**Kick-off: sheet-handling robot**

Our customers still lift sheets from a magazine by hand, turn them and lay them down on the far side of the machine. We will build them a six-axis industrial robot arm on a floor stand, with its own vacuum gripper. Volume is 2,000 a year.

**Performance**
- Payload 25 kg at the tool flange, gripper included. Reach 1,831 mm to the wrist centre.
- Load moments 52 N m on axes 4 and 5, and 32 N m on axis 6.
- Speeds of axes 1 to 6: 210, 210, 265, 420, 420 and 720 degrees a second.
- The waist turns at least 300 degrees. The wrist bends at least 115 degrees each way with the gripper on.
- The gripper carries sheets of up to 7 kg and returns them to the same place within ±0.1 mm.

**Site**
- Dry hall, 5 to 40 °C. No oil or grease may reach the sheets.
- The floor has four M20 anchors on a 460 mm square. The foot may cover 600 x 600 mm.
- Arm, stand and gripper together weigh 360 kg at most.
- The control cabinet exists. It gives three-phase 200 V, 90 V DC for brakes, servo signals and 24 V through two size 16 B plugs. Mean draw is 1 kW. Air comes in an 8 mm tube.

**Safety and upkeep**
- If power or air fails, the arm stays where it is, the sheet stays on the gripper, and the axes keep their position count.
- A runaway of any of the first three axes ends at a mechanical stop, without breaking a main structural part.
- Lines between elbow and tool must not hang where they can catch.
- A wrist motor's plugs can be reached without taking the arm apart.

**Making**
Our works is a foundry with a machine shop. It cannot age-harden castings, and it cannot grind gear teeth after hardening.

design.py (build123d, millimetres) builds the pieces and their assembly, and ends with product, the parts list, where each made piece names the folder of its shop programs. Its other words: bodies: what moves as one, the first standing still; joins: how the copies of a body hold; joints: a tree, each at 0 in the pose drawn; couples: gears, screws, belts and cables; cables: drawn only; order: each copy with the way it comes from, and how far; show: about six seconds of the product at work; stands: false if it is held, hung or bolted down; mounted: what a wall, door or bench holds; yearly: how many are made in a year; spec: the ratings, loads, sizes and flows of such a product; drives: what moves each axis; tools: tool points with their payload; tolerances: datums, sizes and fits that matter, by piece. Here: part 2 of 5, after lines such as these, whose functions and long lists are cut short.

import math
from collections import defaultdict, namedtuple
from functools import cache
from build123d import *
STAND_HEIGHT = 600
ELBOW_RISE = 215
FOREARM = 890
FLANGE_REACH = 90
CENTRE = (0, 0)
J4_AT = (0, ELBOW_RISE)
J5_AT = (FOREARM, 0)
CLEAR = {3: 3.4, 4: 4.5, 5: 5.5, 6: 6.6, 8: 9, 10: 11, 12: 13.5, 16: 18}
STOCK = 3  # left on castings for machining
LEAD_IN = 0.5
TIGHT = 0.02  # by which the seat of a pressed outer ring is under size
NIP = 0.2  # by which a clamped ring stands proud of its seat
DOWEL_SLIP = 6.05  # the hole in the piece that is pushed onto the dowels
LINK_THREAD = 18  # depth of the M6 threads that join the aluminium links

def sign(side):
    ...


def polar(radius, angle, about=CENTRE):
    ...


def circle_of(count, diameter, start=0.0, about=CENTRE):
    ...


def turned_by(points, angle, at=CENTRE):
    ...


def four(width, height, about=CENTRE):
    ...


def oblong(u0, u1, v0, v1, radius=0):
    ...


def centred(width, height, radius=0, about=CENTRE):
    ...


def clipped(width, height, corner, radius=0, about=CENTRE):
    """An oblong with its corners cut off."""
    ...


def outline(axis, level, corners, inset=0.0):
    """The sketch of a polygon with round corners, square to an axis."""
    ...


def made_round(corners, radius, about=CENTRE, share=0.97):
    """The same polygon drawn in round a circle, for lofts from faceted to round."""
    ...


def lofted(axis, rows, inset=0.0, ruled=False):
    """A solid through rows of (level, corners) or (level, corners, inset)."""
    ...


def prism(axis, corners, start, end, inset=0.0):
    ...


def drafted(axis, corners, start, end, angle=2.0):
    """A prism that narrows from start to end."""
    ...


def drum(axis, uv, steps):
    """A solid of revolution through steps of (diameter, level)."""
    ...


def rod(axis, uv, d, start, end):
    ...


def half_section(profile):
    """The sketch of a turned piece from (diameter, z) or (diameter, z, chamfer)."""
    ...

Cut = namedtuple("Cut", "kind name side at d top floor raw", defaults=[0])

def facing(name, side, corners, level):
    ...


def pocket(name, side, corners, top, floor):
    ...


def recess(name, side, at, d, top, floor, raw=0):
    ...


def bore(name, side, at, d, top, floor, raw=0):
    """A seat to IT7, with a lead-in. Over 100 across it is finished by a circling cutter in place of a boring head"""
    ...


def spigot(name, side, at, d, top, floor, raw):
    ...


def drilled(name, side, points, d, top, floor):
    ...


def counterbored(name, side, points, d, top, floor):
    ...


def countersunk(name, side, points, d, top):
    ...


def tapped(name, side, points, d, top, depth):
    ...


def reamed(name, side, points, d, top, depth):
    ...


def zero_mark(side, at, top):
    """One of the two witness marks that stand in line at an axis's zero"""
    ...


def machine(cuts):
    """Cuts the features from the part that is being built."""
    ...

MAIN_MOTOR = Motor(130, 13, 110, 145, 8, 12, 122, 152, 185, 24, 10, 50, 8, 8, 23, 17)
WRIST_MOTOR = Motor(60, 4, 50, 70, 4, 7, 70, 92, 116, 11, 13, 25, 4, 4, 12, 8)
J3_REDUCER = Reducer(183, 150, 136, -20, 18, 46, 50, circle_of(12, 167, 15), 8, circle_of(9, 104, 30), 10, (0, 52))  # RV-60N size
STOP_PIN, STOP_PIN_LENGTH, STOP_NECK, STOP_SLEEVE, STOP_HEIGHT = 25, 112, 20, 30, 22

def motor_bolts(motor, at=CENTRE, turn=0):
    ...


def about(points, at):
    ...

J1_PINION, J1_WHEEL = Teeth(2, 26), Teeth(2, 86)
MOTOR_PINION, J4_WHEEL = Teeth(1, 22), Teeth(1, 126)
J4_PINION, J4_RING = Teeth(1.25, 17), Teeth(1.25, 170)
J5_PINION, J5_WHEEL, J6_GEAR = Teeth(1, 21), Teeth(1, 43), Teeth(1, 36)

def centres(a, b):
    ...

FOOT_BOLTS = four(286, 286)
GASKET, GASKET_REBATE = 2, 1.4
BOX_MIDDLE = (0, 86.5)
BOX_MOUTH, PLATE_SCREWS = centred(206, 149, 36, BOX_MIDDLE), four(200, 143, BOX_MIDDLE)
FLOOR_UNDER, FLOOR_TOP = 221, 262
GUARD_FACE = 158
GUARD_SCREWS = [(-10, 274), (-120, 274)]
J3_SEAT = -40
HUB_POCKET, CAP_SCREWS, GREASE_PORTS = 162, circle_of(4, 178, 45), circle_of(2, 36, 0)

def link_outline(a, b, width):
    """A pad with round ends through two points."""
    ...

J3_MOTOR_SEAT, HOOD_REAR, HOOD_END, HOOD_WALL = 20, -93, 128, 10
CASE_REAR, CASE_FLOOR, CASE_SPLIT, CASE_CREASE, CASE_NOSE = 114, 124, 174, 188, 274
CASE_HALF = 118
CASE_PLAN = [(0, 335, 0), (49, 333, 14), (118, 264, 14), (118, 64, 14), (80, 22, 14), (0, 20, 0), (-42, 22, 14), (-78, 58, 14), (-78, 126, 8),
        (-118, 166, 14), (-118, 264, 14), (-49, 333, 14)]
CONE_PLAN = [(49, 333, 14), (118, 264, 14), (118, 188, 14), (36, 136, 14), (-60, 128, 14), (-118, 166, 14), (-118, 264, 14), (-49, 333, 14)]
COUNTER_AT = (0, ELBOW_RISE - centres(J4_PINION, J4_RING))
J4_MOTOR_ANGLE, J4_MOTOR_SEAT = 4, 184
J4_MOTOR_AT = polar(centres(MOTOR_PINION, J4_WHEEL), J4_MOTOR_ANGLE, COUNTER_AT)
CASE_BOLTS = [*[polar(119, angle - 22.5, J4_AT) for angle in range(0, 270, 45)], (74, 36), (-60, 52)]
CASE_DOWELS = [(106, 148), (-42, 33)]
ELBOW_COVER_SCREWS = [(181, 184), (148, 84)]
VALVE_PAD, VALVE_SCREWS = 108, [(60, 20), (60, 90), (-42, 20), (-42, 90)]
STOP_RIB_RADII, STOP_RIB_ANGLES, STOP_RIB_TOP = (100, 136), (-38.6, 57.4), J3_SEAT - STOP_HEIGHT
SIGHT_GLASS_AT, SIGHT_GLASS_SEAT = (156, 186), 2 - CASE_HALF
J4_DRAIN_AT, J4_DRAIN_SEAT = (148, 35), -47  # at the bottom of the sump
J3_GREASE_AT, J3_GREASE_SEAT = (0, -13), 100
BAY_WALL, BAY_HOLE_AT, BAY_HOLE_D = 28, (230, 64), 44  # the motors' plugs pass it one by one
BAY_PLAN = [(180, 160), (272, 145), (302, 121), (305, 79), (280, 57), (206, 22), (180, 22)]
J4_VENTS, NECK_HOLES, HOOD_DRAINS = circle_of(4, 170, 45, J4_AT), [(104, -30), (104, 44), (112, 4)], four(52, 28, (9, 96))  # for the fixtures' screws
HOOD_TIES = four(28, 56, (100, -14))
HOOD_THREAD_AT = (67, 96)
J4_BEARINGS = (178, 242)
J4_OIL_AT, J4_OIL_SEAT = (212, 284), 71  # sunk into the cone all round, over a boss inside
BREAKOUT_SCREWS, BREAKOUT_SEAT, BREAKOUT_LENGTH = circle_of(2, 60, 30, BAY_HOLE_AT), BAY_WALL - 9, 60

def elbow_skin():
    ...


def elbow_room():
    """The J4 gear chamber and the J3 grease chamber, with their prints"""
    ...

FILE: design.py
ELBOW_CUTS = [
    tapped("oil vents", "-X", J4_VENTS, 6, CASE_REAR - 1, 14),
    drilled("tie holes", "-X", HOOD_TIES, CLEAR[6], HOOD_REAR, HOOD_REAR + 16),
    drilled("tie holes", "-Y", NECK_HOLES, CLEAR[6], STOP_RIB_TOP, 11),
    drilled("drains", "+Z", HOOD_DRAINS, CLEAR[6], 104, 88),
    drilled("drains", "-Z", HOOD_DRAINS, CLEAR[6], -88, -72),
    facing("J4 housing face", "+X", oblong(-120, 120, -46, 337), CASE_SPLIT),
    recess("seal relief", "+X", J4_AT, 108, CASE_FLOOR + 1, CASE_FLOOR - 0.5, 90),
    bore("seal seat", "+X", J4_AT, 100, CASE_FLOOR - 0.5, CASE_REAR - 2, 90),
    counterbored("bearing relief", "+X", [COUNTER_AT], 40, 135, 131),
    counterbored("shaft relief", "+X", [COUNTER_AT], 26, 131, 119.5),
    bore("bearing seat", "+X", COUNTER_AT, 32 - TIGHT, 131, 120.8, 26),
    tapped("housing threads", "+X", CASE_BOLTS, 6, CASE_SPLIT, LINK_THREAD),
    reamed("dowel holes", "+X", CASE_DOWELS, 6, CASE_SPLIT, 9),
    recess("J3 seat", "-Y", CENTRE, 192, J3_SEAT - 4, J3_SEAT, 136),
    bore("J3 pilot", "-Y", CENTRE, J3_REDUCER.body, J3_SEAT, J3_SEAT + 21, 132),
    tapped("J3 threads", "-Y", J3_REDUCER.case_bolts, 8, J3_SEAT, 24),
    counterbored("sight glass seat", "-Y", [SIGHT_GLASS_AT], 26, SIGHT_GLASS_SEAT - 3, SIGHT_GLASS_SEAT),
    tapped("sight glass thread", "-Y", [SIGHT_GLASS_AT], 16, SIGHT_GLASS_SEAT, 15),
    counterbored("oil drain seat", "-Y", [J4_DRAIN_AT], 14, J4_DRAIN_SEAT - 17, J4_DRAIN_SEAT),
    tapped("oil drain", "-Y", [J4_DRAIN_AT], 6, J4_DRAIN_SEAT, 10),
    drilled("oil way", "-Y", [J4_DRAIN_AT], 5, J4_DRAIN_SEAT, -16),
    pocket("motor seat", "+Y", centred(136, 136, 12), J3_MOTOR_SEAT + 4, J3_MOTOR_SEAT),
    bore("motor pilot", "+Y", CENTRE, MAIN_MOTOR.pilot, J3_MOTOR_SEAT, J3_MOTOR_SEAT - 7, 100),
    tapped("motor threads", "+Y", motor_bolts(MAIN_MOTOR), 8, J3_MOTOR_SEAT, 16),
    tapped("spare thread in the hood's rim", "+Y", [HOOD_THREAD_AT], 4, HOOD_END, 8),
    tapped("cover thread", "+Y", ELBOW_COVER_SCREWS[1:], 5, CASE_HALF, 9),
    *[pocket("valve pad", "+Z", oblong(x - 18, x + 18, -6, 110, 12), VALVE_PAD + 6, VALVE_PAD) for x, _ in VALVE_SCREWS[::2]],
    tapped("valve bracket threads", "+Z", VALVE_SCREWS, 6, VALVE_PAD, 11),
    counterbored("grease plug seat", "+Z", [J3_GREASE_AT], 14, J3_GREASE_SEAT + 4, J3_GREASE_SEAT),
    tapped("grease inlet", "+Z", [J3_GREASE_AT], 6, J3_GREASE_SEAT, 10),
    drilled("grease way", "+Z", [J3_GREASE_AT], 5, J3_GREASE_SEAT, 64),
    zero_mark("-X", (J3_SEAT + 8, 0), -92),
]


def make_elbow_casing():
    with BuildPart() as casing:
        add(elbow_skin())
        add(elbow_room(), mode=Mode.SUBTRACT)
        machine(ELBOW_CUTS)
    return casing.part


def j4_cone(inset=0.0):
    return lofted("X", [(CASE_CREASE, CONE_PLAN, 1), (CASE_NOSE + STOCK, made_round(CONE_PLAN, 73, J4_AT, 0.8))], inset)


@cache
def j4_housing_skin():
    with BuildPart() as skin:
        add(drafted("X", CASE_PLAN, CASE_SPLIT - STOCK, CASE_CREASE))
        add(j4_cone())
        add(drum("X", COUNTER_AT, [(48, CASE_CREASE - 1), (40, CASE_CREASE + 4)]))
        rib = prism("Y", [(*corner, 0) for corner in BAY_PLAN], 0, 40)
        add(rib & prism("Z", [(175, BAY_WALL - 13, 0), (310, BAY_WALL - 10, 0), (310, BAY_WALL - 2, 0), (175, BAY_WALL + 1, 0)], 0, 200))
    return skin.part


@cache
def j4_housing_room():
    """The spindle's way and the oil room round it, with their prints"""
    with BuildPart() as room:
        add(drum("X", J4_AT, [(202, CASE_SPLIT - 30), (208, CASE_SPLIT - STOCK), (206, 190), (166, 230), (156, 234)]))
        add(drum("X", J4_AT, [(136, CASE_SPLIT - STOCK), (140, 230), (150, 235)]), mode=Mode.SUBTRACT)
        add(prism("X", oblong(-120, 120, 90, 184), CASE_SPLIT - STOCK, 240), mode=Mode.SUBTRACT)
        add(rod("Y", J4_OIL_AT, 24, J4_OIL_SEAT - 16, 100), mode=Mode.SUBTRACT)
        add(drum("X", J4_AT, [(104, CASE_SPLIT - 10), (104, CASE_NOSE + STOCK), (100, CASE_NOSE + 26)]))
    return room.part


J4_HOUSING_CUTS = [
    facing("casing face", "-X", oblong(-120, 120, 18, 337), CASE_SPLIT),
    bore("rear bearing seat", "-X", J4_AT, 120 - TIGHT, CASE_SPLIT, J4_BEARINGS[0] + 18, 102),
    recess("spindle way", "-X", J4_AT, 110, J4_BEARINGS[0] + 18, J4_BEARINGS[1] + 1, 102),
    counterbored("shaft relief", "-X", [COUNTER_AT], 26, CASE_SPLIT, CASE_SPLIT + 11.5),
    bore("countershaft bearing seat", "-X", COUNTER_AT, 32, CASE_SPLIT, CASE_SPLIT + 10.2, 26),
    bore("motor pilot", "-X", J4_MOTOR_AT, WRIST_MOTOR.pilot, CASE_SPLIT, CASE_CREASE + 1),
    drilled("screw holes", "-X", CASE_BOLTS, CLEAR[6], CASE_SPLIT, CASE_CREASE),
    reamed("dowel holes", "-X", CASE_DOWELS, DOWEL_SLIP, CASE_SPLIT, 8),
    recess("nose", "+X", J4_AT, 166, 306, CASE_NOSE, 102),
    bore("front bearing seat", "+X", J4_AT, 120 - TIGHT, CASE_NOSE, J4_BEARINGS[1], 102),
    pocket("motor seat", "+X", centred(66, 64, 9, J4_MOTOR_AT), CASE_CREASE + 2, J4_MOTOR_SEAT),
    tapped("motor threads", "+X", motor_bolts(WRIST_MOTOR, J4_MOTOR_AT), 4, J4_MOTOR_SEAT, 12)._replace(side="-X", top=CASE_SPLIT,
        floor=J4_MOTOR_SEAT + 2),
    counterbored("screw seats", "+X", CASE_BOLTS, 13, 222, CASE_CREASE - 1),
    counterbored("oil plug seat", "+Y", [J4_OIL_AT], 14, 100, J4_OIL_SEAT),
    pocket("step behind the nose", "+Y", oblong(248, 288, 218, 274, 5), 90, 76),
    tapped("cover thread", "+Y", ELBOW_COVER_SCREWS[:1], 5, CASE_HALF, 9),
    tapped("oil inlet", "+Y", [J4_OIL_AT], 6, J4_OIL_SEAT, 10),
    drilled("oil way", "-X", [(J4_OIL_SEAT - 13, J4_OIL_AT[1])], 6.6, CASE_SPLIT, J4_OIL_AT[0] + 3),
    pocket("breakout seat", "-Y", oblong(194, 268, 36, 92, 11), BREAKOUT_SEAT - 5, BREAKOUT_SEAT),
    counterbored("harness hole", "-Y", [BAY_HOLE_AT], BAY_HOLE_D, BREAKOUT_SEAT, BAY_WALL + 2),
    tapped("breakout threads", "-Y", BREAKOUT_SCREWS, 5, BREAKOUT_SEAT, 14),
    counterbored("zero mark", "-Y", [(CASE_NOSE - 5, ELBOW_RISE)], 3, -79, -75),
]


def make_j4_housing():
    with BuildPart() as housing:
        add(j4_housing_skin())
        add(j4_housing_room(), mode=Mode.SUBTRACT)
        machine(J4_HOUSING_CUTS)
    return housing.part


ELBOW_COVER_WALL, ELBOW_COVER_BLEND, ELBOW_COVER_RIM = 3, 10, BAY_WALL + 2
ELBOW_COVER_CROWN, ELBOW_COVER_DISH = CASE_HALF + ELBOW_COVER_WALL, 1
ELBOW_COVER_PLAN = [(114, 184), (182, 224), (279, 199), (311, 128), (313, 76), (286, 50), (208, 2), (143, 4), (111, 40)]
# Facets that break the crown, each through three points.
ELBOW_COVER_FACETS = [((182, 121, 218), (300, 121, 122), (277, 92, 197)), ((300, 121, 84), (200, 121, 22), (250, 96, 28))]


@cache
def elbow_cover_body(inset=0.0):
    with BuildPart() as body:
        extrude(outline("Y", ELBOW_COVER_RIM - 10, [(*corner, 0) for corner in ELBOW_COVER_PLAN], ELBOW_COVER_BLEND),
                ELBOW_COVER_CROWN - ELBOW_COVER_RIM + 10 - ELBOW_COVER_BLEND, dir=(0, 1, 0), taper=3)
        for a, b, c in ELBOW_COVER_FACETS:
            normal = (Vector(b) - Vector(a)).cross(Vector(c) - Vector(a))
            split(bisect_by=Plane(a, z_dir=normal * math.copysign(1, normal.Y)).offset(-ELBOW_COVER_BLEND), keep=Keep.BOTTOM)
        offset(amount=ELBOW_COVER_BLEND - inset)
        split(bisect_by=Plane.ZX.offset(ELBOW_COVER_RIM - inset))
    return body.part


@cache
def elbow_cover_room():
    """All that the core of the mould forms: the inside, the gaps for casing and forearm, and the notch in the rear edge."""
    return [elbow_cover_body(ELBOW_COVER_WALL), drafted("Y", oblong(90, CASE_CREASE + 4, -20, 260), 20, CASE_HALF, 1.5),
            j4_cone(-2), rod("X", J4_AT, 176, CASE_NOSE - 2, 330), drafted("Y", oblong(90, 134, 74, 128, 14), 100, 130)]


def elbow_cover_dishes():
    return [drum("Y", at, [(20, ELBOW_COVER_CROWN - ELBOW_COVER_DISH), (26, ELBOW_COVER_CROWN + ELBOW_COVER_DISH)]) for at in ELBOW_COVER_SCREWS]


def make_elbow_cover():
    with BuildPart() as cover:
        add(elbow_cover_body())
        add(elbow_cover_dishes(), mode=Mode.SUBTRACT)
        for room in elbow_cover_room():
            add(room, mode=Mode.SUBTRACT)
        add([rod("Y", at, CLEAR[5], CASE_HALF - 1, ELBOW_COVER_CROWN + 1) for at in ELBOW_COVER_SCREWS], mode=Mode.SUBTRACT)
    return cover.part


# ---------------------------------------------------------------- forearm
TUBE_REAR, TUBE_FRONT, MOUTH, WRIST_JOINT = 292, 586, 614, 674
TUBE_WALL, OPEN_SIDE = 5, -28
# The centre pipe keeps the tool's conduit off the wrist motors' leads; with its bush and the nose's bulkhead it shuts the motor bay
PIPE_D, PIPE_BORE, PIPE_REAR, PIPE_FRONT, BULKHEAD = 53, 50, 108, TUBE_FRONT + 6, TUBE_FRONT + 9
PIPE_LENGTH, PIPE_EDGE = PIPE_FRONT - PIPE_REAR, 0.6
WRIST_LEADS = [(d, polar(31, 284 - 16 * k)) for k, d in enumerate((6, 5, 6, 5))]
SPINDLE_BOLTS = circle_of(8, 126, 22.5)
NOSE_BOLTS = [(-16, 64), (-16, -64), (-104, 53), (-104, -53)]
NOSE_DOWELS = [(-2, 67), (-2, -67)]
HATCH_AT, HATCH_FACE, HATCH_MOUTH, HATCH_SIZE = (493, 0), -126, (112, 88), (146, 104)  # all four plugs of the wrist motors stand in it
HATCH_GASKET_SIZE = (HATCH_MOUTH[0] + 12, HATCH_MOUTH[1] + 12)
FOREARM_CLAMPS = circle_of(4, 108)
HATCH_HOLES = four(135, 64)
HATCH_SCREWS = about(HATCH_HOLES, HATCH_AT)
J5_SHAFT_AT, J6_SHAFT_AT, WRIST_MOTOR_RISE = (-93, 21), (-97, -21), 31


def motor_place(shaft, distance):
    z = math.copysign(WRIST_MOTOR_RISE, shaft[1])
    return shaft[0] + math.sqrt(distance ** 2 - (z - shaft[1]) ** 2), z


J5_MOTOR_AT = motor_place(J5_SHAFT_AT, centres(J5_PINION, J5_WHEEL))
J6_MOTOR_AT = motor_place(J6_SHAFT_AT, centres(J6_GEAR, J6_GEAR))
WRIST_BOLTS = [(y, s * z) for s in (1, -1) for y, z in ((-47, 22), (-48, 41), (-66, 48))]
WRIST_DOWELS = [(-38, 32), (-38, -32)]
WRIST_BOLT_SEAT = WRIST_JOINT - 13
WRIST_TIE_AT, WRIST_TIE_SEAT = (-115.5, 0), TUBE_FRONT + 8  # keeps the outer side of the wrist joint shut
WRIST_OIL_PORTS, WRIST_OIL_SEAT = [(645, 30), (645, -30)], -125  # each on a cast rib


def d_section(near, far, near_high, far_high, near_round, far_round):
    """A section of forearm or wrist, symmetric about the parting."""
    half = [(near - 0.03 * near_high, near_high, near_round), (far + 0.03 * far_high, far_high, far_round)]
    return [(near, 0, 0), *half, (far, 0, 0), *[(y, -z, r) for y, z, r in half[::-1]]]


# The far side swells for the wrist motors
TUBE_ROWS = [(x, d_section(*sizes)) for x, *sizes in (
    (284, 76, -77, 76, 75, 70, 68), (345, 80, -93, 82, 76, 75, 58), (406, 80, -109, 85, 72, 76, 46),
    (468, 80, -118, 85, 69, 76, 39), (530, 79, -122, 84, 68, 75, 36), (592, 78, -124, 83, 68, 74, 34))]
NOSE_ROWS = [(x, d_section(*sizes)) for x, *sizes in (
    (TUBE_FRONT - STOCK, 79, -124, 84, 68, 75, 34), (MOUTH, 66, -123.4, 77, 67.5, 62, 34), (WRIST_JOINT + STOCK, 60, -122.2, 70, 66, 56, 34))]


def end_drafts(rear, front, across="Y"):
    """Trims a casting that is parted on Z = 0 to its length, with stock and draft on both ends."""
    return prism(across, [(rear - 4.5, 0, 0), (rear - 2, 100, 0), (front + 2, 100, 0), (front + 4.5, 0, 0), (front + 2, -100, 0),
            (rear - 2, -100, 0)], -1000, 1000)


@cache
def forearm_skin():
    with BuildPart() as skin:
        add(lofted("X", TUBE_ROWS))
        add(drum("X", (68, 0), [(34, 280), (33, 334), (28, 344), (14, 352)]))
        long, high = HATCH_SIZE[0] / 2 + 3, HATCH_SIZE[1] / 2 + 2
        pad = oblong(HATCH_AT[0] - long, HATCH_AT[0] + long, HATCH_FACE - 4, -80, 4)
        add(lofted("Z", [(-high, pad, 2), (0, pad), (high, pad, 2)], ruled=True))
        add(end_drafts(TUBE_REAR, TUBE_FRONT), mode=Mode.INTERSECT)
    return skin.part


@cache
def forearm_room():
    """The motor bay, with its prints"""
    with BuildPart() as room:
        add(lofted("X", TUBE_ROWS, TUBE_WALL))
        split(bisect_by=Plane.YZ.offset(TUBE_REAR + 20))
        for (y, z), d in [*[(at, 17) for at in NOSE_BOLTS], *[(at, 14) for at in NOSE_DOWELS]]:
            outward = (y - 14, z * 1.26) if y < -90 else (y, z * 1.3)
            add(prism("X", link_outline((y, z), outward, d), TUBE_FRONT - 24, 600), mode=Mode.SUBTRACT)
        add(drum("X", CENTRE, [(0, 252), (78, 255), (78, 320)]))
        add(lofted("Z", [(z, oblong(570, 630, -92, 44, 8), abs(z) / 25) for z in (-50, 0, 50)], ruled=True))
        long, high = (size / 2 for size in HATCH_MOUTH)
        add(lofted("Z", [(z, oblong(HATCH_AT[0] - long, HATCH_AT[0] + long, -155, -80), abs(z) / 25) for z in (-high, 0, high)], ruled=True))
    return room.part


FOREARM_CUTS = [
    drilled("clamping holes", "-X", FOREARM_CLAMPS, 12, TUBE_REAR - 4, TUBE_REAR + 6)._replace(kind="jig"),
    drilled("clamping holes", "-X", FOREARM_CLAMPS, CLEAR[6], TUBE_REAR + 6, TUBE_REAR + 21),
    facing("nose face", "+X", oblong(-126, 82, -82, 82), TUBE_FRONT),
    tapped("nose threads", "+X", NOSE_BOLTS, 6, TUBE_FRONT, LINK_THREAD),
    reamed("dowel holes", "+X", NOSE_DOWELS, 6, TUBE_FRONT, 9),
    facing("spindle face", "-X", oblong(-82, 88, -80, 80), TUBE_REAR),
    bore("spindle pilot", "-X", CENTRE, 90, TUBE_REAR, TUBE_REAR + 5, 76),
    tapped("spindle threads", "-X", SPINDLE_BOLTS, 6, TUBE_REAR, LINK_THREAD),
    facing("hatch face", "-Y", centred(HATCH_SIZE[0] + 10, HATCH_SIZE[1] + 8, 0, HATCH_AT), HATCH_FACE),
    pocket("gasket rebate", "-Y", centred(HATCH_GASKET_SIZE[0] + 1, HATCH_GASKET_SIZE[1] + 1, 9, HATCH_AT), HATCH_FACE, HATCH_FACE + GASKET_REBATE),
    tapped("hatch threads", "-Y", HATCH_SCREWS, 5, HATCH_FACE, 13),
    counterbored("zero mark", "-Y", [(TUBE_REAR + 5, 0)], 3, -82, -78.5),
]


def make_forearm():
    with BuildPart() as forearm:
        add(forearm_skin())
        add(forearm_room(), mode=Mode.SUBTRACT)
        machine(FOREARM_CUTS)
    return forearm.part


@cache
def nose_skin():
    with BuildPart() as skin:
        add(lofted("X", NOSE_ROWS, ruled=True))
        add([drafted("X", oblong(WRIST_OIL_SEAT - 3.5, -112, z - 11, z + 11, 4), TUBE_FRONT - STOCK, x + 11, 1.2) for x, z in WRIST_OIL_PORTS])
        add(prism("Z", [(MOUTH + 24, OPEN_SIDE, 8), (690, OPEN_SIDE - 1.5, 0), (690, 100, 0), (MOUTH - 18, 100, 0)], -100, 100), mode=Mode.SUBTRACT)
        mouth = [(56, 58, 50), (OPEN_SIDE - 0.3, 56, 8), (OPEN_SIDE - 0.3, -56, 8), (56, -58, 50)]
        add(drafted("X", mouth, MOUTH + 40, BULKHEAD, 1.5), mode=Mode.SUBTRACT)
        add(drum("X", CENTRE, [(PIPE_BORE + 3, BULKHEAD), (PIPE_BORE - 1, BULKHEAD - 3)]), mode=Mode.SUBTRACT)  # leads the sliding conduit in
    return skin.part


@cache
def nose_room():
    """The gear chambers, with their prints"""
    with BuildPart() as room:
        add([drum("X", at, [(41, TUBE_FRONT - 25), (44, TUBE_FRONT - STOCK), (44, WRIST_BOLT_SEAT - STOCK)]) for at in (J5_MOTOR_AT, J6_MOTOR_AT)])
        add([drum("X", at, [(d, TUBE_FRONT + 10), (d, WRIST_JOINT + STOCK), (d - 3, WRIST_JOINT + 22)])
                for at, d in ((J5_SHAFT_AT, 39), (J6_SHAFT_AT, 34))])
    return room.part


NOSE_CUTS = [
    facing("forearm face", "-X", oblong(-130, 82, -82, 82), TUBE_FRONT),
    counterbored("pinion chambers", "-X", [J5_MOTOR_AT, J6_MOTOR_AT], 49, TUBE_FRONT, WRIST_BOLT_SEAT),
    *[bore("motor pilot", "-X", at, WRIST_MOTOR.pilot, TUBE_FRONT, TUBE_FRONT + 5, 49) for at in (J5_MOTOR_AT, J6_MOTOR_AT)],
    recess("conduit way", "-X", CENTRE, PIPE_BORE, TUBE_FRONT, BULKHEAD + 1),
    bore("pipe seat", "-X", CENTRE, PIPE_D + 0.2, TUBE_FRONT, PIPE_FRONT, PIPE_BORE),
    tapped("motor threads", "-X", motor_bolts(WRIST_MOTOR, J5_MOTOR_AT) + motor_bolts(WRIST_MOTOR, J6_MOTOR_AT), 4, TUBE_FRONT, 12),
    drilled("forearm screw holes", "-X", NOSE_BOLTS, CLEAR[6], TUBE_FRONT, MOUTH + 26),
    reamed("forearm dowel holes", "-X", NOSE_DOWELS, DOWEL_SLIP, TUBE_FRONT, 8),
    counterbored("tie screw seat", "-X", [WRIST_TIE_AT], 12.5, TUBE_FRONT, WRIST_TIE_SEAT),
    drilled("tie screw hole", "-X", [WRIST_TIE_AT], CLEAR[6], WRIST_TIE_SEAT, MOUTH + 22),
    facing("wrist face", "+X", oblong(-126, -24, -74, 74), WRIST_JOINT),
    counterbored("J5 gear chamber", "+X", [J5_SHAFT_AT], 47, WRIST_JOINT, TUBE_FRONT + 7),
    counterbored("J6 gear chamber", "+X", [J6_SHAFT_AT], 41, WRIST_JOINT, TUBE_FRONT + 7),
    counterbored("forearm screw seats", "+X", NOSE_BOLTS, 12.5, WRIST_JOINT, TUBE_FRONT + 13),
    drilled("wrist screw holes", "+X", WRIST_BOLTS, CLEAR[6], WRIST_JOINT, WRIST_BOLT_SEAT - 1),
    drilled("tie screw hole", "+X", [WRIST_TIE_AT], CLEAR[6], WRIST_JOINT, MOUTH + 20),
    counterbored("oil port seats", "-Y", WRIST_OIL_PORTS, 14, WRIST_OIL_SEAT - 3, WRIST_OIL_SEAT),
    tapped("oil ports", "-Y", WRIST_OIL_PORTS, 6, WRIST_OIL_SEAT, 12),
    reamed("wrist dowel holes", "+X", WRIST_DOWELS, DOWEL_SLIP, WRIST_JOINT, 8),
]


def make_forearm_nose():
    with BuildPart() as nose:
        add(nose_skin())
        add(nose_room(), mode=Mode.SUBTRACT)
        machine(NOSE_CUTS)
    return nose.part


# ---------------------------------------------------------------- wrist
WRIST_ROWS = [(x, d_section(*sizes)) for x, *sizes in (
    (668, -29, -123, 66, 42, 14, 24), (710, -30, -122, 58, 43, 14, 24), (752, -39, -121, 52, 44, 16, 25),
    (794, -56, -121, 54, 49, 18, 26), (836, -66, -119, 64, 60, 14, 24), (878, -69, -112, 67, 63, 10, 20))]
WRIST_D, WRIST_INNER, WRIST_OUTER = 148, -64.5, -116
# At J5's peak the hypoid mesh pushes with 6.5 kN in the wheel's plane, and parts with 2.4 kN. On the crossed-roller bearing that counts as 11 kN, and as 16 kN
# with J4's peak and the payload; it bears 36 kN at rest. At rated torque its 17 kN give 47 million turns
J5_BEARING_D, J5_BEARING_WIDTH, J5_RING_PILOT, TRUNNION_END = 115, 13, 2, -75
J5_BEARING_END, WRIST_FACE = WRIST_INNER - J5_BEARING_WIDTH, WRIST_INNER - J5_RING_PILOT
# The seal ring is centred by the bearing and lies on the wrist's face. Both peaks pull 3.2 kN at its worst screw, which is preloaded to 5 and strips at 13 kN.
WRIST_RING_SCREWS, J5_RING_TOP, J5_RING_SEAT = circle_of(12, 128), 6, 0.8
WRIST_COVER_SCREWS = circle_of(6, 115, 0)
SHIM = 0.5  # picked in steps of 0.02 to set the mesh and backlash of hypoid and bevel gears
JOURNAL_SHIM = 0.3  # picked so that J5 hub, J5 seal ring and bevel wheel, once seated, nip their bearing rings by 0.02 to 0.04
# ISO 355: bore, outside, width, width of the inner and of the outer ring, diameter over the rollers
Taper = namedtuple("Taper", "bore d width inner outer rollers")
TAPERS = {"30202": Taper(15, 35, 11.75, 11, 10, 31.4), "32004": Taper(20, 42, 15, 15, 12, 39)}
TAPER_BORE, TAPER_D, TAPER_WIDTH, _, TAPER_OUTER, _ = TAPERS["30202"]
# Each hypoid pinion runs in two taper-roller bearings, back to back, which a nut on its shank preloads. J5's peak counts as 8.3 kN on one, which bears 14 kN at rest.
# The cartridge is screwed in with 80 N m and thread lock, and clamps both outer rings, their spacer and the shim with 11 to 15 kN on a steel seat ring, which presses
# the casting with under 30 MPa. It is of aluminium and grows with the wrist: 45 K take 0.02 of its 0.08 of squeeze, and over 8 kN stay
PINION_SEAT, SEAT_RING_D, SEAT_RING_LENGTH, TAPER_SPACER, PINION_NUT = 821, 34.4, 6, 30, 5
SPACER_FRONT = PINION_SEAT - SHIM - TAPER_OUTER
SPACER_REAR = SPACER_FRONT - TAPER_SPACER
PINION_COLLAR, PINION_NUT_AT = SPACER_FRONT + TAPER_WIDTH, SPACER_REAR - TAPER_WIDTH
CARTRIDGE_REAR, CARTRIDGE_FRONT = 615, SPACER_REAR - TAPER_OUTER
CARTRIDGE_THREAD = (36, 1.5, 671, 687)  # diameter, pitch, from, to
# With forearm and wrist level, the wrist's bath is filled at the lower port of the hypoid chamber, its upper one open, until oil stands at the nose's upper port.
# That leaves 160 ml of air for the oil to grow into; the other ports in nose and head drain their chambers
HYPOID_OIL_AT, HYPOID_OIL_SEAT, BEVEL_OIL_AT, BEVEL_OIL_SEAT = (FOREARM, -95), 64, (38, 0), -55
HEAD_D, HEAD_REAR, HEAD_FRONT, HEAD_END = 114, 18, 64, 82
J6_BEARING_D, HEAD_SEAM = 96, HEAD_FRONT + 3  # up to the seam the seal ring's pilot stands in the bearing's seat
TRUNNION_SCREWS = circle_of(12, 81, 15)
HEAD_RING_SCREWS = circle_of(8, 105)
WEAR_RING_SCREWS = [polar(51, angle) for angle in range(-90, 91, 30)]


@cache
def wrist_skin():
    with BuildPart() as skin:
        add(lofted("X", WRIST_ROWS))
        add(drum("Y", J5_AT, [(WRIST_D - 7, WRIST_FACE + 6), (WRIST_D, -74), (WRIST_D, -100), (WRIST_D - 8, -110), (WRIST_D - 30, WRIST_OUTER - 6)])
            & end_drafts(WRIST_OUTER, WRIST_FACE, "X"))
        add(end_drafts(WRIST_JOINT, 1000), mode=Mode.INTERSECT)
    return skin.part

@cache
def wrist_room():
    """The gear chamber, the shafts' ways and a lightening pocket, with their prints"""
    with BuildPart() as room:
        add(rod("Y", J5_AT, 96, -30, -150) & end_drafts(-140, -42, "X"))
        add([drum("X", at, [(29, WRIST_JOINT - 10), (29, PINION_SEAT - 8), (19, PINION_SEAT - STOCK), (19, 860)])
                for at in (J5_SHAFT_AT, J6_SHAFT_AT)])
        add(lofted("X", [(x, oblong(-69, near, -high, high, 8)) for x, near, high in ((WRIST_JOINT - 10, -38, 15), (696, -40, 15), (710, -41, 42), (756, -51, 36))],
                ruled=True))
        add(lofted("Z", [(z, oblong(WRIST_JOINT - 34, WRIST_JOINT - 2.4, -114, -35, 4), abs(z) / 40) for z in (-37, 0, 37)], ruled=True))
    return room.part


WRIST_CUTS = [
    pocket("cover face", "-Y", centred(130, 130, 64, J5_AT), WRIST_OUTER - 5, WRIST_OUTER),
    recess("cover O-ring seat", "-Y", J5_AT, 108, WRIST_OUTER, WRIST_OUTER + 1.2, 94),
    bore("gear chamber", "-Y", J5_AT, 103, WRIST_OUTER + 1.2, J5_BEARING_END - 3, 94),
    tapped("cover threads", "-Y", about(WRIST_COVER_SCREWS, J5_AT), 4, WRIST_OUTER, 8),
    recess("ring face", "+Y", J5_AT, WRIST_D, WRIST_FACE + 7, WRIST_FACE, 94),
    recess("ring O-ring seat", "+Y", J5_AT, J5_BEARING_D + 5, WRIST_FACE, WRIST_FACE - 1.2, 94),
    bore("bearing seat", "+Y", J5_AT, J5_BEARING_D, WRIST_FACE - 1.2, J5_BEARING_END - JOURNAL_SHIM, 94),
    recess("bearing shoulder", "+Y", J5_AT, 104, J5_BEARING_END - JOURNAL_SHIM, J5_BEARING_END - 4, 94),
    tapped("ring threads", "+Y", about(WRIST_RING_SCREWS, J5_AT), 5, WRIST_FACE, 14.5),
    facing("nose face", "-X", oblong(-125, -26, -68, 68), WRIST_JOINT),
    *[bore("pinion bearing seat", "-X", at, TAPER_D, WRIST_JOINT, PINION_SEAT + SHIM, 29) for at in (J5_SHAFT_AT, J6_SHAFT_AT)],
    counterbored("seat ring pockets", "-X", [J5_SHAFT_AT, J6_SHAFT_AT], SEAT_RING_D + 0.1, PINION_SEAT, PINION_SEAT + SEAT_RING_LENGTH),
    counterbored("pinion ways", "-X", [J5_SHAFT_AT, J6_SHAFT_AT], 22, PINION_SEAT + SEAT_RING_LENGTH, 852),
    Cut("thread", "cartridge threads", "-X", [J5_SHAFT_AT, J6_SHAFT_AT], CARTRIDGE_THREAD[0], WRIST_JOINT, CARTRIDGE_THREAD[3] + 3),
    tapped("nose threads", "-X", WRIST_BOLTS, 6, WRIST_JOINT, LINK_THREAD),
    tapped("tie thread", "-X", [WRIST_TIE_AT], 6, WRIST_JOINT, LINK_THREAD + 2),
    reamed("dowel holes", "-X", WRIST_DOWELS, 6, WRIST_JOINT, 9),
    *[cut for side in ("+Z", "-Z") for cut in (
        counterbored("oil port seat", side, [HYPOID_OIL_AT], 14, sign(side) * (WRIST_D / 2 + 1), sign(side) * HYPOID_OIL_SEAT),
        tapped("oil port", side, [HYPOID_OIL_AT], 6, sign(side) * HYPOID_OIL_SEAT, 15))],
    counterbored("zero mark", "-Z", [(FOREARM, WRIST_FACE - 4)], 3, -WRIST_D / 2, 3 - WRIST_D / 2),
]


def make_wrist_body():
    with BuildPart() as body:
        add(wrist_skin())
        add(wrist_room(), mode=Mode.SUBTRACT)
        machine(WRIST_CUTS)
    return body.part


@cache
def head_skin():
    with BuildPart() as skin:
        add(drum("X", CENTRE, [(HEAD_D - 8, HEAD_REAR - 6), (HEAD_D, HEAD_REAR + 2), (HEAD_D, HEAD_SEAM + 6)]) & end_drafts(HEAD_REAR, HEAD_SEAM))
        add(drum("Y", CENTRE, [(77, -25), (96, -33), (101, -42), (101, TRUNNION_END - 6)]) & end_drafts(TRUNNION_END, -31, "X"))
    return skin.part


@cache
def head_room():
    """The bevel gears' chamber, with its prints"""
    with BuildPart() as room:
        add(drum("X", CENTRE, [(0, -8), (44, -6), (44, 29), (86, 29), (86, 90), (0, 93)]))
        add(drum("Y", CENTRE, [(66, -38), (66, -98), (0, -101)]))
    return room.part


HEAD_CUTS = [
    facing("ring face", "+X", centred(118, 118), HEAD_SEAM - NIP),
    recess("O-ring seat", "+X", CENTRE, 99, HEAD_SEAM, HEAD_SEAM - 0.8, 84),
    bore("bearing seat", "+X", CENTRE, J6_BEARING_D, HEAD_SEAM - 0.8, HEAD_FRONT - 8, 84),
    recess("gear chamber", "+X", CENTRE, 92, HEAD_FRONT - 8, 26, 42),
    bore("seal seat", "+X", CENTRE, 63, 26, 20.5, 42),
    recess("passage", "+X", CENTRE, 57, 20.5, 19.5, 42),
    recess("conduit way", "+X", CENTRE, 51, 19.5, 12, 42),
    facing("trunnion end", "-Y", centred(104, 104), TRUNNION_END),
    spigot("bearing journal", "-Y", CENTRE, 90, TRUNNION_END, WRIST_INNER + JOURNAL_SHIM, 104),
    spigot("wear sleeve seat", "-Y", CENTRE, 94.58, WRIST_INNER + JOURNAL_SHIM, -57.5, 104),
    bore("hub seat", "-Y", CENTRE, 72, TRUNNION_END, -35),
    tapped("hub threads", "-Y", TRUNNION_SCREWS, 4, TRUNNION_END, 13),
    tapped("ring threads", "+X", HEAD_RING_SCREWS, 4, HEAD_SEAM - NIP, 12),
    pocket("wear ring seat", "-X", oblong(-26, 66, -66, 66, 9), HEAD_REAR - 5, HEAD_REAR),
    tapped("wear ring threads", "-X", WEAR_RING_SCREWS, 3, HEAD_REAR, 7),
    counterbored("oil port seat", "-Z", [BEVEL_OIL_AT], 14, BEVEL_OIL_SEAT - 3, BEVEL_OIL_SEAT),
    tapped("oil port", "-Z", [BEVEL_OIL_AT], 6, BEVEL_OIL_SEAT, 12),
    counterbored("J5 zero mark", "-Z", [(0, -53)], 3, -52, -49),
    counterbored("J6 zero mark", "-Z", [(49, 0)], 3, -58, -55.5),
]


def make_tilting_housing():
    with BuildPart() as head:
        add(head_skin())
        add(head_room(), mode=Mode.SUBTRACT)
        machine(HEAD_CUTS)
    return head.part


# ---------------------------------------------------------------- gears, shafts and rings
BACKLASH = 0.04
LAPPED_BACKLASH = 0.005  # the same for the bevel pair
PRESSURE_ANGLE = 20
KEYS = {4: (4, 2.5, 1.8), 5: (5, 3, 2.3), 8: (7, 4, 3.3)}  # DIN 6885 by width: height, depth in the shaft, depth in the hub
# profile: (diameter, z[, chamfer]); teeth: (Teeth, from, to); keyway: (width, bore)
Turned = namedtuple("Turned", "profile cuts teeth keyway", defaults=[(), None, None])


def tip(teeth):
    return teeth.module * (teeth.count + 2)


def half_tooth(module, count, radius, backlash=BACKLASH):
    """Half the angle, in degrees, that an involute tooth takes at a radius."""
    alpha, pitch = math.radians(PRESSURE_ANGLE), module * count / 2
    roll = math.acos(min(1, pitch * math.cos(alpha) / radius))
    return math.degrees((math.pi / 2 - backlash) / count + math.tan(alpha) - alpha - math.tan(roll) + roll)


def tooth_gaps(teeth, level):
    """The sketch of a ring whose inner edge is the gear's outline."""
    m, count = teeth
    root, top = m * (count / 2 - 1.25), tip(teeth) / 2
    foot = max(root, m * count / 2 * math.cos(math.radians(PRESSURE_ANGLE)))
    edges = []
    for k in range(count):
        def at(radius, hand, step=0):
            return (*polar(radius, 360 * (k + step) / count + hand * half_tooth(m, count, radius)), level)
        for hand in (-1, 1):
            edges.append(Edge.make_three_point_arc(at(foot, hand), at((foot + top) / 2, hand), at(top, hand)))
            if foot > root:
                edges.append(Edge.make_line(at(root, hand), at(foot, hand)))
        edges.append(Edge.make_three_point_arc(at(top, -1), at(top + 0.3 * m, 0), at(top, 1)))
        edges.append(Edge.make_three_point_arc(at(root, 1), at(root, 0, 0.5), at(root, -1, 1)))
    return Face(Wire.make_circle(top + 2 * m, Plane.XY.offset(level)), [Wire(edges)])


def keyway(width, d):
    return oblong(0, d / 2 + KEYS[width][2], -width / 2, width / 2)


def spline(root, tip, width):
    """The corners of a straight-sided spline; each land between two teeth is two flats."""
    foot, top = (math.sqrt(d ** 2 - width ** 2) / 2 for d in (root, tip))
    tooth = [(foot, -width / 2), (top, -width / 2), (top, width / 2), (foot, width / 2), polar(root / 2, 180 / SPLINES)]
    return [(*corner, 0) for k in range(SPLINES) for corner in turned_by(tooth, 360 * k / SPLINES)]


def keyseat(width, length, d, middle):
    """DIN 6885, width P9, so that the key sits tight."""
    return Cut("slot", "keyseat", "+X", [(0, middle - (length - width) / 2), (0, middle + (length - width) / 2)], width - 0.02, d / 2 + 0.1,
            d / 2 - KEYS[width][1])


def turned(piece):
    """Revolves the blank, then cuts teeth, keyway and holes."""
    with BuildPart() as part:
        revolve(half_section(piece.profile), Axis.Z)
        if piece.teeth:
            teeth, start, end = piece.teeth
            extrude(tooth_gaps(teeth, start), end - start, dir=(0, 0, 1), mode=Mode.SUBTRACT)
        if piece.keyway:
            extrude(outline("Z", 0, keyway(*piece.keyway)), 1000, both=True, mode=Mode.SUBTRACT)
        machine(piece.cuts)
    return part.part


def sleeve(inner, outer, start, end, lead=LEAD_IN):
    return [(inner, start, lead), (outer, start), (outer, end), (inner, end, lead)]


def small_gear(teeth):
    start, end = WRIST_MOTOR.collar, WRIST_MOTOR.shaft_end + 0.3
    return Turned(sleeve(WRIST_MOTOR.shaft, tip(teeth), start, end, 0.3), (), (teeth, start, end), (WRIST_MOTOR.key, WRIST_MOTOR.shaft))


SUN_SCREWS, WHEEL_SCREWS = circle_of(6, 91), circle_of(10, 58)
TOOL_SCREWS, BEVEL_SCREWS, TOOL_DOWEL = circle_of(8, 66, 22.5), circle_of(4, 66, 45), [(33, 0)]
SPINDLE_THREAD = (85, 2, 125, 141)  # diameter, pitch, from, to
SWIVEL_D, SWIVEL_AT = 53, FLANGE_REACH - 14  # the seat of the conduit's swivel, which the tool closes
SPINDLE_KEY, COUNTER_KEY, SHAFT_KEY = (8, 22, 85, 161), (5, 10, 16, 165.5), (4, 8, 11, 605)  # width, length, shaft, middle
SHRINK_SEAT = 11.03  # the wrist shafts' gears are shrunk on and hold 45 N m by friction, against a peak of 7.9; their keys only back that up
# The J6 wheel's carrier is pressed onto a spline ISO 14, 6 x 16 x 20, which centres it on the small diameter. J6's peak, 81 N m here, presses the flanks with 60 MPa.
SPLINES, SPLINE_ROOT, SPLINE_TIP, SPLINE_WIDTH = 6, 16, 20, 4
BEVEL_DOWEL = [(0, 33)]  # it backs the screws' friction, and alone would take J6's peak with 3.2 kN
SHAFT_FRONT, PINION_TAIL, CROSS_PIN_AT, LOCK_NUT_AT = 761, 22, 750, 142
# The cross shaft's bearings lie back to back, on both sides of the hub's shoulder. J6's peak puts under 7 kN on one, which bears 27 kN at rest.
CROSS_TAPER, CROSS_INNER, CROSS_OUTER, CROSS_END = TAPERS["32004"], 52, 91, 113
HUB_FLANGE, HUB_END, J5_MESH, HYPOID_WEB = 80, 88.5, 85, 3.5
# J4's last stage has no play: six springs of 110 N turn the scissor gear against the ring gear with 56 N m, more than the wrist's load,
# so that each bears on one flank of the pinion. A spring lies half in each gear, and their pockets stand WIND_UP apart.
SCISSOR_FACE, SCISSOR_BORE, SPRING_RADIUS, SPRING_ANGLES, WIND_UP = 148, 100, 85, range(0, 360, 60), 3
SPRING_WIRE, SPRING_D, SPRING_COILS, SPRING_FREE, SPRING_FITTED = 1.4, 8, 8, 26.5, 20
WEB_HOLES, WINDING_HOLES = circle_of(12, 132, 15), circle_of(6, 164, 30)


def spring_pockets(side, start, end):
    corners = four(13, end - start, (SPRING_RADIUS, (start + end) / 2))
    return [pocket("spring pocket", side, [(*corner, 2.5) for corner in turned_by(corners, angle)], SCISSOR_FACE,
            SCISSOR_FACE - sign(side) * (SPRING_D / 2 + 0.1)) for angle in SPRING_ANGLES]


STOP_SHOULDER, STOP_SHANK = STOP_PIN_LENGTH - STOP_HEIGHT, STOP_PIN + 0.04  # s6, pressed into H7
STOP = Turned([(0, 0), (STOP_SHANK, 0, 1), (STOP_SHANK, STOP_SHOULDER, 0.5), (STOP_NECK, STOP_SHOULDER), (STOP_NECK, STOP_PIN_LENGTH, 1), (0, STOP_PIN_LENGTH)],
              [tapped("puller thread", "+Z", [CENTRE], 8, STOP_PIN_LENGTH, 10)])
CABLE_TUBE = Turned([(54, 0, 1.5), (76.07, 0, 0.5), (76.07, 4.9), (60, 4.9), (60, 136, 1), (54, 136, 1)])
CENTRE_GEAR = Turned(sleeve(76, tip(J1_WHEEL), 0, 16),
        [drilled("screw holes", "+Z", SUN_SCREWS, CLEAR[5], 16, -1), countersunk("countersinks", "+Z", SUN_SCREWS, 11.6, 16)], (J1_WHEEL, 0, 16))
WAIST_PINION = Turned([(24, 10, 0.5), (44, 10, 1), (44, 31), (tip(J1_PINION), 31), (tip(J1_PINION), 50.3), (24, 50.3, 0.5)], (),
        (J1_PINION, 31, 50.3), (8, 24))
SMALL_PINION, BEND_PINION = small_gear(MOTOR_PINION), small_gear(J5_PINION)
BEND_GEAR, FLANGE_GEAR = small_gear(J5_WHEEL), small_gear(J6_GEAR)
FIRST_WHEEL = Turned(sleeve(16, tip(J4_WHEEL), 159, 171), [drilled("lightening holes", "+Z", circle_of(6, 74, 30), 24, 171, 158)],
        (J4_WHEEL, 159, 171), (5, 16))
COUNTER_TAIL = 11.99  # 12 g6, hardened and ground: as the gear case closes, it slides into the bearing that is pressed into the casing
COUNTERSHAFT = Turned([(0, 121), (COUNTER_TAIL, 121, 0.5), (COUNTER_TAIL, 131), (18, 131), (18, 136), (tip(J4_PINION), 136), (tip(J4_PINION), 156), (18, 156),
        (18, 159), (16.02, 159),
                       (16.02, 174, 0.5), (12.01, 174), (12.01, 184, 0.5), (0, 184)], [keyseat(*COUNTER_KEY)], (J4_PINION, 136, 156))
RING_GEAR = Turned([(85, SCISSOR_FACE, 0.5), (194, SCISSOR_FACE), (198, 142), (tip(J4_RING), 142), (tip(J4_RING), 156), (98, 156), (98, 178, 0.5),
                    (85, 178, 0.5)],
                   [*spring_pockets("-Z", -SPRING_FITTED / 2, SPRING_FITTED / 2 + WIND_UP), drilled("lightening holes", "-Z", WEB_HOLES, 22, SCISSOR_FACE, 157),
                    drilled("winding holes", "-Z", WINDING_HOLES, CLEAR[6], SCISSOR_FACE, 157)],
                   (J4_RING, 142, 156), (8, 85))
SCISSOR_GEAR = Turned([(SCISSOR_BORE, LOCK_NUT_AT + 0.1, 0.5), (176, LOCK_NUT_AT + 0.1), (184, 136), (tip(J4_RING), 136), (tip(J4_RING), 141.5), (191, 141.5),
                       (191, SCISSOR_FACE, 0.5), (SCISSOR_BORE, SCISSOR_FACE, 0.5)],
                      [*spring_pockets("+Z", -SPRING_FITTED / 2 - WIND_UP, SPRING_FITTED / 2), drilled("lightening holes", "+Z", WEB_HOLES, 22, SCISSOR_FACE, 141),
                       drilled("winding holes", "+Z", WINDING_HOLES, CLEAR[6], SCISSOR_FACE, 141)],
                      (J4_RING, 136, 141.5))
SCISSOR_BUSH = Turned([(85.05, LOCK_NUT_AT), (SCISSOR_BORE - 0.04, LOCK_NUT_AT), (SCISSOR_BORE - 0.04, SCISSOR_FACE, 0.4), (85.05, SCISSOR_FACE, 0.4)])
SPINDLE_SPACER = Turned(sleeve(85.1, 92, J4_BEARINGS[0] + 18, J4_BEARINGS[1]))  # its length is picked to preload the bearings when the nut is tight
SPINDLE = Turned([(70, 110, 2), (80, 110, 1), (80, 125), (85, 125, 1.5), (85, 141), (82, 141), (82, 145), (84.98, 145), (84.98, 240), (85.02, 240), (85.02, 260),
                  (95, 260, 1), (95, 276), (146, 276, 1), (146, TUBE_REAR, 1), (89.98, TUBE_REAR), (89.98, 296, 0.5), (76, 296, 1), (76, 196), (70, 186)],
                 [counterbored("screw seats", "-Z", SPINDLE_BOLTS, 13, 276, 283),
                     drilled("screw holes", "+Z", SPINDLE_BOLTS, CLEAR[6], TUBE_REAR, 282), keyseat(*SPINDLE_KEY)])
WRIST_SHAFT = Turned([(0, 599), (SHRINK_SEAT, 599, 0.4), (SHRINK_SEAT, 611), (15.01, 611, 0.4), (15.01, 622), (18, 622), (18, SHAFT_FRONT, 0.4), (0, SHAFT_FRONT)],
                     [keyseat(*SHAFT_KEY), reamed("cross pin hole", "+X", [(0, CROSS_PIN_AT)], 3, 9, 19),
                      tapped("gear screw thread", "-Z", [CENTRE], 4, 599, 9), reamed("pinion socket", "+Z", [CENTRE], 11, SHAFT_FRONT, PINION_TAIL + 1)])
CARTRIDGE = Turned([(26, 623.5), (28, 623.5), (28, CARTRIDGE_REAR, 0.4), (34, CARTRIDGE_REAR, 0.4), (34, 671), (36, 672), (36, 687), (34, 687),
                    (34, 690), (TAPER_D - 0.04, 690), (TAPER_D - 0.04, CARTRIDGE_FRONT, 0.3), (32, CARTRIDGE_FRONT), (32, CARTRIDGE_FRONT - 4),
                    (30, CARTRIDGE_FRONT - 8), (30, 662), (26, 658)],
                   [drilled("holes for hook spanner and oil", side, [(0, 650)], 5, 17, -18) for side in ("+X", "+Y")])
BEARING_SPACER = Turned([(29, 0, 0.3), (TAPER_D - 0.1, 0, 0.3), (TAPER_D - 0.1, TAPER_SPACER, 0.3), (29, TAPER_SPACER, 0.3)])
SEAT_RING = Turned([(22, -SEAT_RING_LENGTH), (SEAT_RING_D, -SEAT_RING_LENGTH), (SEAT_RING_D, 0), (32, 0), (32, -2.5), (22, -2.5)])
J5_RING = Turned([(J5_BEARING_D + 0.03, -J5_RING_PILOT, 0.3), (142, -J5_RING_PILOT), (142, J5_RING_TOP, 1), (105, J5_RING_TOP, 0.4), (105, 0.9), (103, 0.9), (103, 0),
                  (J5_BEARING_D + 0.03, 0)],
                 [counterbored("screw seats", "+Z", WRIST_RING_SCREWS, 9.5, J5_RING_TOP, J5_RING_SEAT),
                  drilled("screw holes", "+Z", WRIST_RING_SCREWS, CLEAR[5], J5_RING_SEAT, -J5_RING_PILOT - 1)])
HUB_SEAT, HUB_SHOULDER = CROSS_TAPER.d - TIGHT, (CROSS_INNER + CROSS_TAPER.width, CROSS_OUTER - CROSS_TAPER.width)
J5_HUB = Turned([(HUB_SEAT, CROSS_INNER, 0.5), (71.98, CROSS_INNER, 0.5), (71.98, -TRUNNION_END), (89.98, -TRUNNION_END, 0.4), (89.98, -J5_BEARING_END),
                 (100, -J5_BEARING_END), (100, HUB_FLANGE, 0.4), (47.98, HUB_FLANGE), (47.98, HUB_END, 0.5), (HUB_SEAT, HUB_END, 0.5),
                 (HUB_SEAT, HUB_SHOULDER[1]), (36, HUB_SHOULDER[1]), (36, HUB_SHOULDER[0]), (HUB_SEAT, HUB_SHOULDER[0])],
                [drilled("screw holes", "+Z", TRUNNION_SCREWS, CLEAR[4], HUB_FLANGE, -TRUNNION_END - 1),
                 countersunk("countersinks", "+Z", TRUNNION_SCREWS, 9.4, HUB_FLANGE), tapped("wheel threads", "+Z", WHEEL_SCREWS, 5, HUB_FLANGE, 10)])
WHEEL_CARRIER = Turned([(SPLINE_ROOT - 0.3, CROSS_OUTER + SHIM, 0.6), (34, CROSS_OUTER + SHIM, 2), (34, 103), (66, 103, 0.4), (66, CROSS_END - HYPOID_WEB, 0.4),
                        (47.98, CROSS_END - HYPOID_WEB), (47.98, CROSS_END, 0.5), (SPLINE_ROOT - 0.3, CROSS_END, 0.6)],
                       [tapped("wheel threads", "+Z", WHEEL_SCREWS, 5, CROSS_END - HYPOID_WEB, 8.5)])
CARRIER_SPLINE = spline(SPLINE_ROOT, SPLINE_TIP + 0.2, SPLINE_WIDTH)
WRIST_COVER = Turned([(0, 4), (98, 4), (102, 0), (128, 0), (128, 4, 1), (104, 4), (92, 8), (0, 8)],
        [drilled("screw holes", "+Z", WRIST_COVER_SCREWS, CLEAR[4], 4, -1)])
J6_RING = Turned([(91, HEAD_FRONT), (J6_BEARING_D - 0.03, HEAD_FRONT, 0.4), (J6_BEARING_D - 0.03, HEAD_SEAM), (HEAD_D, HEAD_SEAM, 0.4), (HEAD_D, HEAD_END, 0.8),
                  (95, HEAD_END, 0.4), (95, 76.5), (91, 76.5)],
                 [drilled("screw holes", "+Z", HEAD_RING_SCREWS, CLEAR[4], HEAD_END, HEAD_SEAM - 1)])
FLANGE_FACE, FLANGE_SHOULDER = HEAD_FRONT - 8, HEAD_FRONT + JOURNAL_SHIM
FLANGE = Turned([(50, 20.5, 0.5), (54.98, 20.5, 0.8), (54.98, FLANGE_FACE), (80, FLANGE_FACE, 0.5), (80, FLANGE_SHOULDER), (84.98, FLANGE_SHOULDER),
        (84.98, FLANGE_REACH, 0.8), (SWIVEL_D, FLANGE_REACH, 0.5), (SWIVEL_D, SWIVEL_AT), (50, SWIVEL_AT)],
                [counterbored("screw seats", "+Z", BEVEL_SCREWS, 9.5, FLANGE_REACH, 72), drilled("screw holes", "+Z", BEVEL_SCREWS, CLEAR[5], 72, 55),
                 tapped("tool threads", "+Z", TOOL_SCREWS, 5, FLANGE_REACH, 13), reamed("tool dowel hole", "+Z", TOOL_DOWEL, 6, FLANGE_REACH, 9),
                 reamed("wheel dowel hole", "-Z", BEVEL_DOWEL, 6, FLANGE_FACE, 9), zero_mark("-Y", (0, 84.5), -42.5)])


def make_stop_pin():
    return turned(STOP)


def make_cable_tube():
    return turned(CABLE_TUBE)


def make_j1_centre_gear():
    return turned(CENTRE_GEAR)


def make_j1_pinion():
    return turned(WAIST_PINION)


def make_motor_pinion():
    return turned(SMALL_PINION)


def make_j5_pinion():
    return turned(BEND_PINION)


def make_j5_gear():
    return turned(BEND_GEAR)


def make_j6_gear():
    return turned(FLANGE_GEAR)


def make_j4_first_gear():
    return turned(FIRST_WHEEL)


def make_j4_countershaft():
    return turned(COUNTERSHAFT)


def make_j4_ring_gear():
    return turned(RING_GEAR)


def make_j4_scissor_gear():
    return turned(SCISSOR_GEAR)


def make_scissor_bush():
    return turned(SCISSOR_BUSH)


def make_spindle_spacer():
    return turned(SPINDLE_SPACER)


def make_scissor_spring():
    return make_ring(SPRING_D - 2 * SPRING_WIRE, SPRING_D, SPRING_FITTED)


def make_centre_pipe():
    return turned(Turned([(PIPE_BORE, 0, PIPE_EDGE), (PIPE_D, 0), (PIPE_D, PIPE_LENGTH), (PIPE_BORE, PIPE_LENGTH, PIPE_EDGE)]))


def make_bearing_spacer():
    return turned(BEARING_SPACER)


def make_pinion_seat_ring():
    return turned(SEAT_RING)


WHEEL_SHIM_D, WHEEL_SHIM_HOLES = 99, [(CENTRE, 49), *[(at, 6) for at in WHEEL_SCREWS]]


def make_j5_wheel_shim():
    with BuildPart() as shim:
        with BuildSketch():
            Circle(WHEEL_SHIM_D / 2)
            for at, d in WHEEL_SHIM_HOLES:
                with Locations(at):
                    Circle(d / 2, mode=Mode.SUBTRACT)
        extrude(amount=SHIM)
    return shim.part


def make_j4_spindle():
    return turned(SPINDLE)


def make_wrist_shaft():
    return turned(WRIST_SHAFT)


def make_pinion_cartridge():
    return turned(CARTRIDGE)


def make_j5_seal_ring():
    return turned(J5_RING)


def make_j5_hub():
    return turned(J5_HUB)


def make_wheel_carrier():
    with BuildPart() as carrier:
        add(turned(WHEEL_CARRIER))
        extrude(outline("Z", CROSS_OUTER, CARRIER_SPLINE), CROSS_END - CROSS_OUTER, dir=(0, 0, 1), mode=Mode.SUBTRACT)
    return carrier.part


def make_wrist_cover():
    return turned(WRIST_COVER)


def make_j6_seal_ring():
    return turned(J6_RING)


def make_tool_flange():
    return turned(FLANGE)


# The harness enters and leaves the upper arm through the middle of these caps
CAP_WALL, CAP_HEIGHT, CAP_HOLE = 3, 26, 40
CAP_OUTSIDE = [(192, 0), (191.8, CAP_WALL), (166, CAP_WALL), (150, 16), (110, 23), (60, CAP_HEIGHT)]
CAP_INSIDE = [(163, -1), (163, 0), (147.5, 13.2), (109, 20.1), (60, CAP_HEIGHT - CAP_WALL), (CAP_HOLE, CAP_HEIGHT - CAP_WALL),
        (CAP_HOLE, CAP_HEIGHT + 1)]


def make_arm_cable_cover():
    with BuildPart() as cap:
        add(drum("Z", CENTRE, CAP_OUTSIDE))
        add(drum("Z", CENTRE, CAP_INSIDE), mode=Mode.SUBTRACT)
        with Locations(*CAP_SCREWS):
            Hole(CLEAR[5] / 2)
    return cap.part


# ---------------------------------------------------------------- plates and sheet metal
Plate = namedtuple("Plate", "corners thickness holes windows cuts", defaults=[(), (), ()])
# A strip folded along Z: the path of its middle, its width from and to, holes as (side, place, level, diameter).
Folded = namedtuple("Folded", "path thickness start end holes cuts", defaults=[(), ()])


def holes_of(points, d):
    return [(at, d) for at in points]


def cut_plate(plate):
    with BuildPart() as part:
        extrude(outline("Z", 0, plate.corners), plate.thickness, dir=(0, 0, 1))
        for at, d in plate.holes:
            with Locations(at):
                Hole(d / 2)
        for window in plate.windows:
            extrude(outline("Z", 0, window), plate.thickness, dir=(0, 0, 1), mode=Mode.SUBTRACT)
        machine(plate.cuts)
    return part.part


def fold(strip):
    """Bends have an inner radius of one thickness."""
    t, points = strip.thickness, [Vector(p) for p in strip.path]
    left = [Vector(0, 0, 1).cross((b - a).normalized()) for a, b in zip(points, points[1:])]
    sides = {1: [], -1: []}
    for p, a, b in zip(points, left[:1] + left, left + left[-1:]):
        for hand, corners in sides.items():
            corner, turn = p + (a + b) * (hand * t / 2 / (1 + a.dot(b))), a.cross(b).Z * hand
            corners.append((corner.X, corner.Y, 0 if abs(turn) < 1e-9 else t if turn > 0 else 2 * t))
    with BuildPart() as part:
        extrude(outline("Z", strip.start, sides[1] + sides[-1][::-1]), strip.end - strip.start, dir=(0, 0, 1))
        add([rod(side, at, d, level - t, level + t) for side, at, level, d in strip.holes], mode=Mode.SUBTRACT)
        machine(strip.cuts)
    return part.part


LEG, LEG_WALL, LEG_SPAN, STAND_TOP, STAND_FOOT = 70, 4, 308, 20, 15
LEG_LENGTH = STAND_HEIGHT - STAND_TOP - STAND_FOOT
TOP_PLATE = Plate(centred(392, 392, 5), STAND_TOP, cuts=[tapped("robot threads", "+Z", FOOT_BOLTS, 16, STAND_TOP, 25)])
FOOT_PLATE = Plate(centred(520, 520, 20), STAND_FOOT, holes_of(four(460, 460), 22) + holes_of(four(LEG_SPAN, LEG_SPAN), 16), [centred(220, 220, 30)])
PORT_COVER = Plate(centred(84, 72, 6), 3, holes_of([(-35, 0), (35, 0)], CLEAR[5]))
HATCH = Plate(centred(*HATCH_SIZE, 8), 3, holes_of(HATCH_HOLES, CLEAR[5]))
HATCH_GASKET = Plate(centred(*HATCH_GASKET_SIZE, 9), GASKET, windows=[centred(*HATCH_MOUTH, 3)])
PLATE_GASKET = Plate(clipped(216, 159, 23, 10, BOX_MIDDLE), GASKET, windows=[BOX_MOUTH])
GUARD = Folded([(127.5, 84.5), (17, GUARD_FACE + 1.5), (-143, GUARD_FACE + 1.5), (-185.5, 94), (-185.5, 5)], 3, FLOOR_TOP + 1, 353,
        [("Y", at, GUARD_FACE + 1.5, CLEAR[5]) for at in GUARD_SCREWS])

# The connector plate and all that it carries
POWER_SOCKET_AT, SIGNAL_SOCKET_AT, BATTERY_AT, BOARD_AT, AIR_INLET_AT, EARTH_AT = (-43, 42), (-43, 87), (54, 62), (30, 130), (-60, 122), (34, 21)
# Modular heavy-duty sockets, size 16 B. Each cable of the loom ends in a contact module, which passes every hole on its way and is clipped in from behind.
SOCKET_CUTOUT, SOCKET_DEPTH, SOCKET_FLOOR, MODULE, MODULE_PITCH = (82, 35), 16, 10, (14.6, 28), 14.7
MODULE_PLACES = [(k - 1.5) * MODULE_PITCH for k in range(4)]
SOCKET_SCREWS, BATTERY_SCREWS, BOARD_SCREWS = four(103, 32), four(68, 68), four(62, 30)
BOARD_SIZE, BOARD_THICK, STANDOFF = (70, 38), 1.6, 8
CONNECTOR_PLATE = Plate(
    oblong(-108, 108, 7, 167, 10), 4, holes_of(PLATE_SCREWS, CLEAR[5]) + [(AIR_INLET_AT, 12.5)],
    [centred(*SOCKET_CUTOUT, 3, POWER_SOCKET_AT), centred(*SOCKET_CUTOUT, 3, SIGNAL_SOCKET_AT), centred(59, 59, 8, BATTERY_AT)],
    [tapped("threads", "+Z", about(SOCKET_SCREWS, POWER_SOCKET_AT) + about(SOCKET_SCREWS, SIGNAL_SOCKET_AT) + about(BATTERY_SCREWS,
        BATTERY_AT) + [EARTH_AT], 4, 4, 6),
     drilled("standoff holes", "+Z", about(BOARD_SCREWS, BOARD_AT), 4.2, 4, -1)])

BRACKET_REAR, BRACKET_THICK = -100, 4
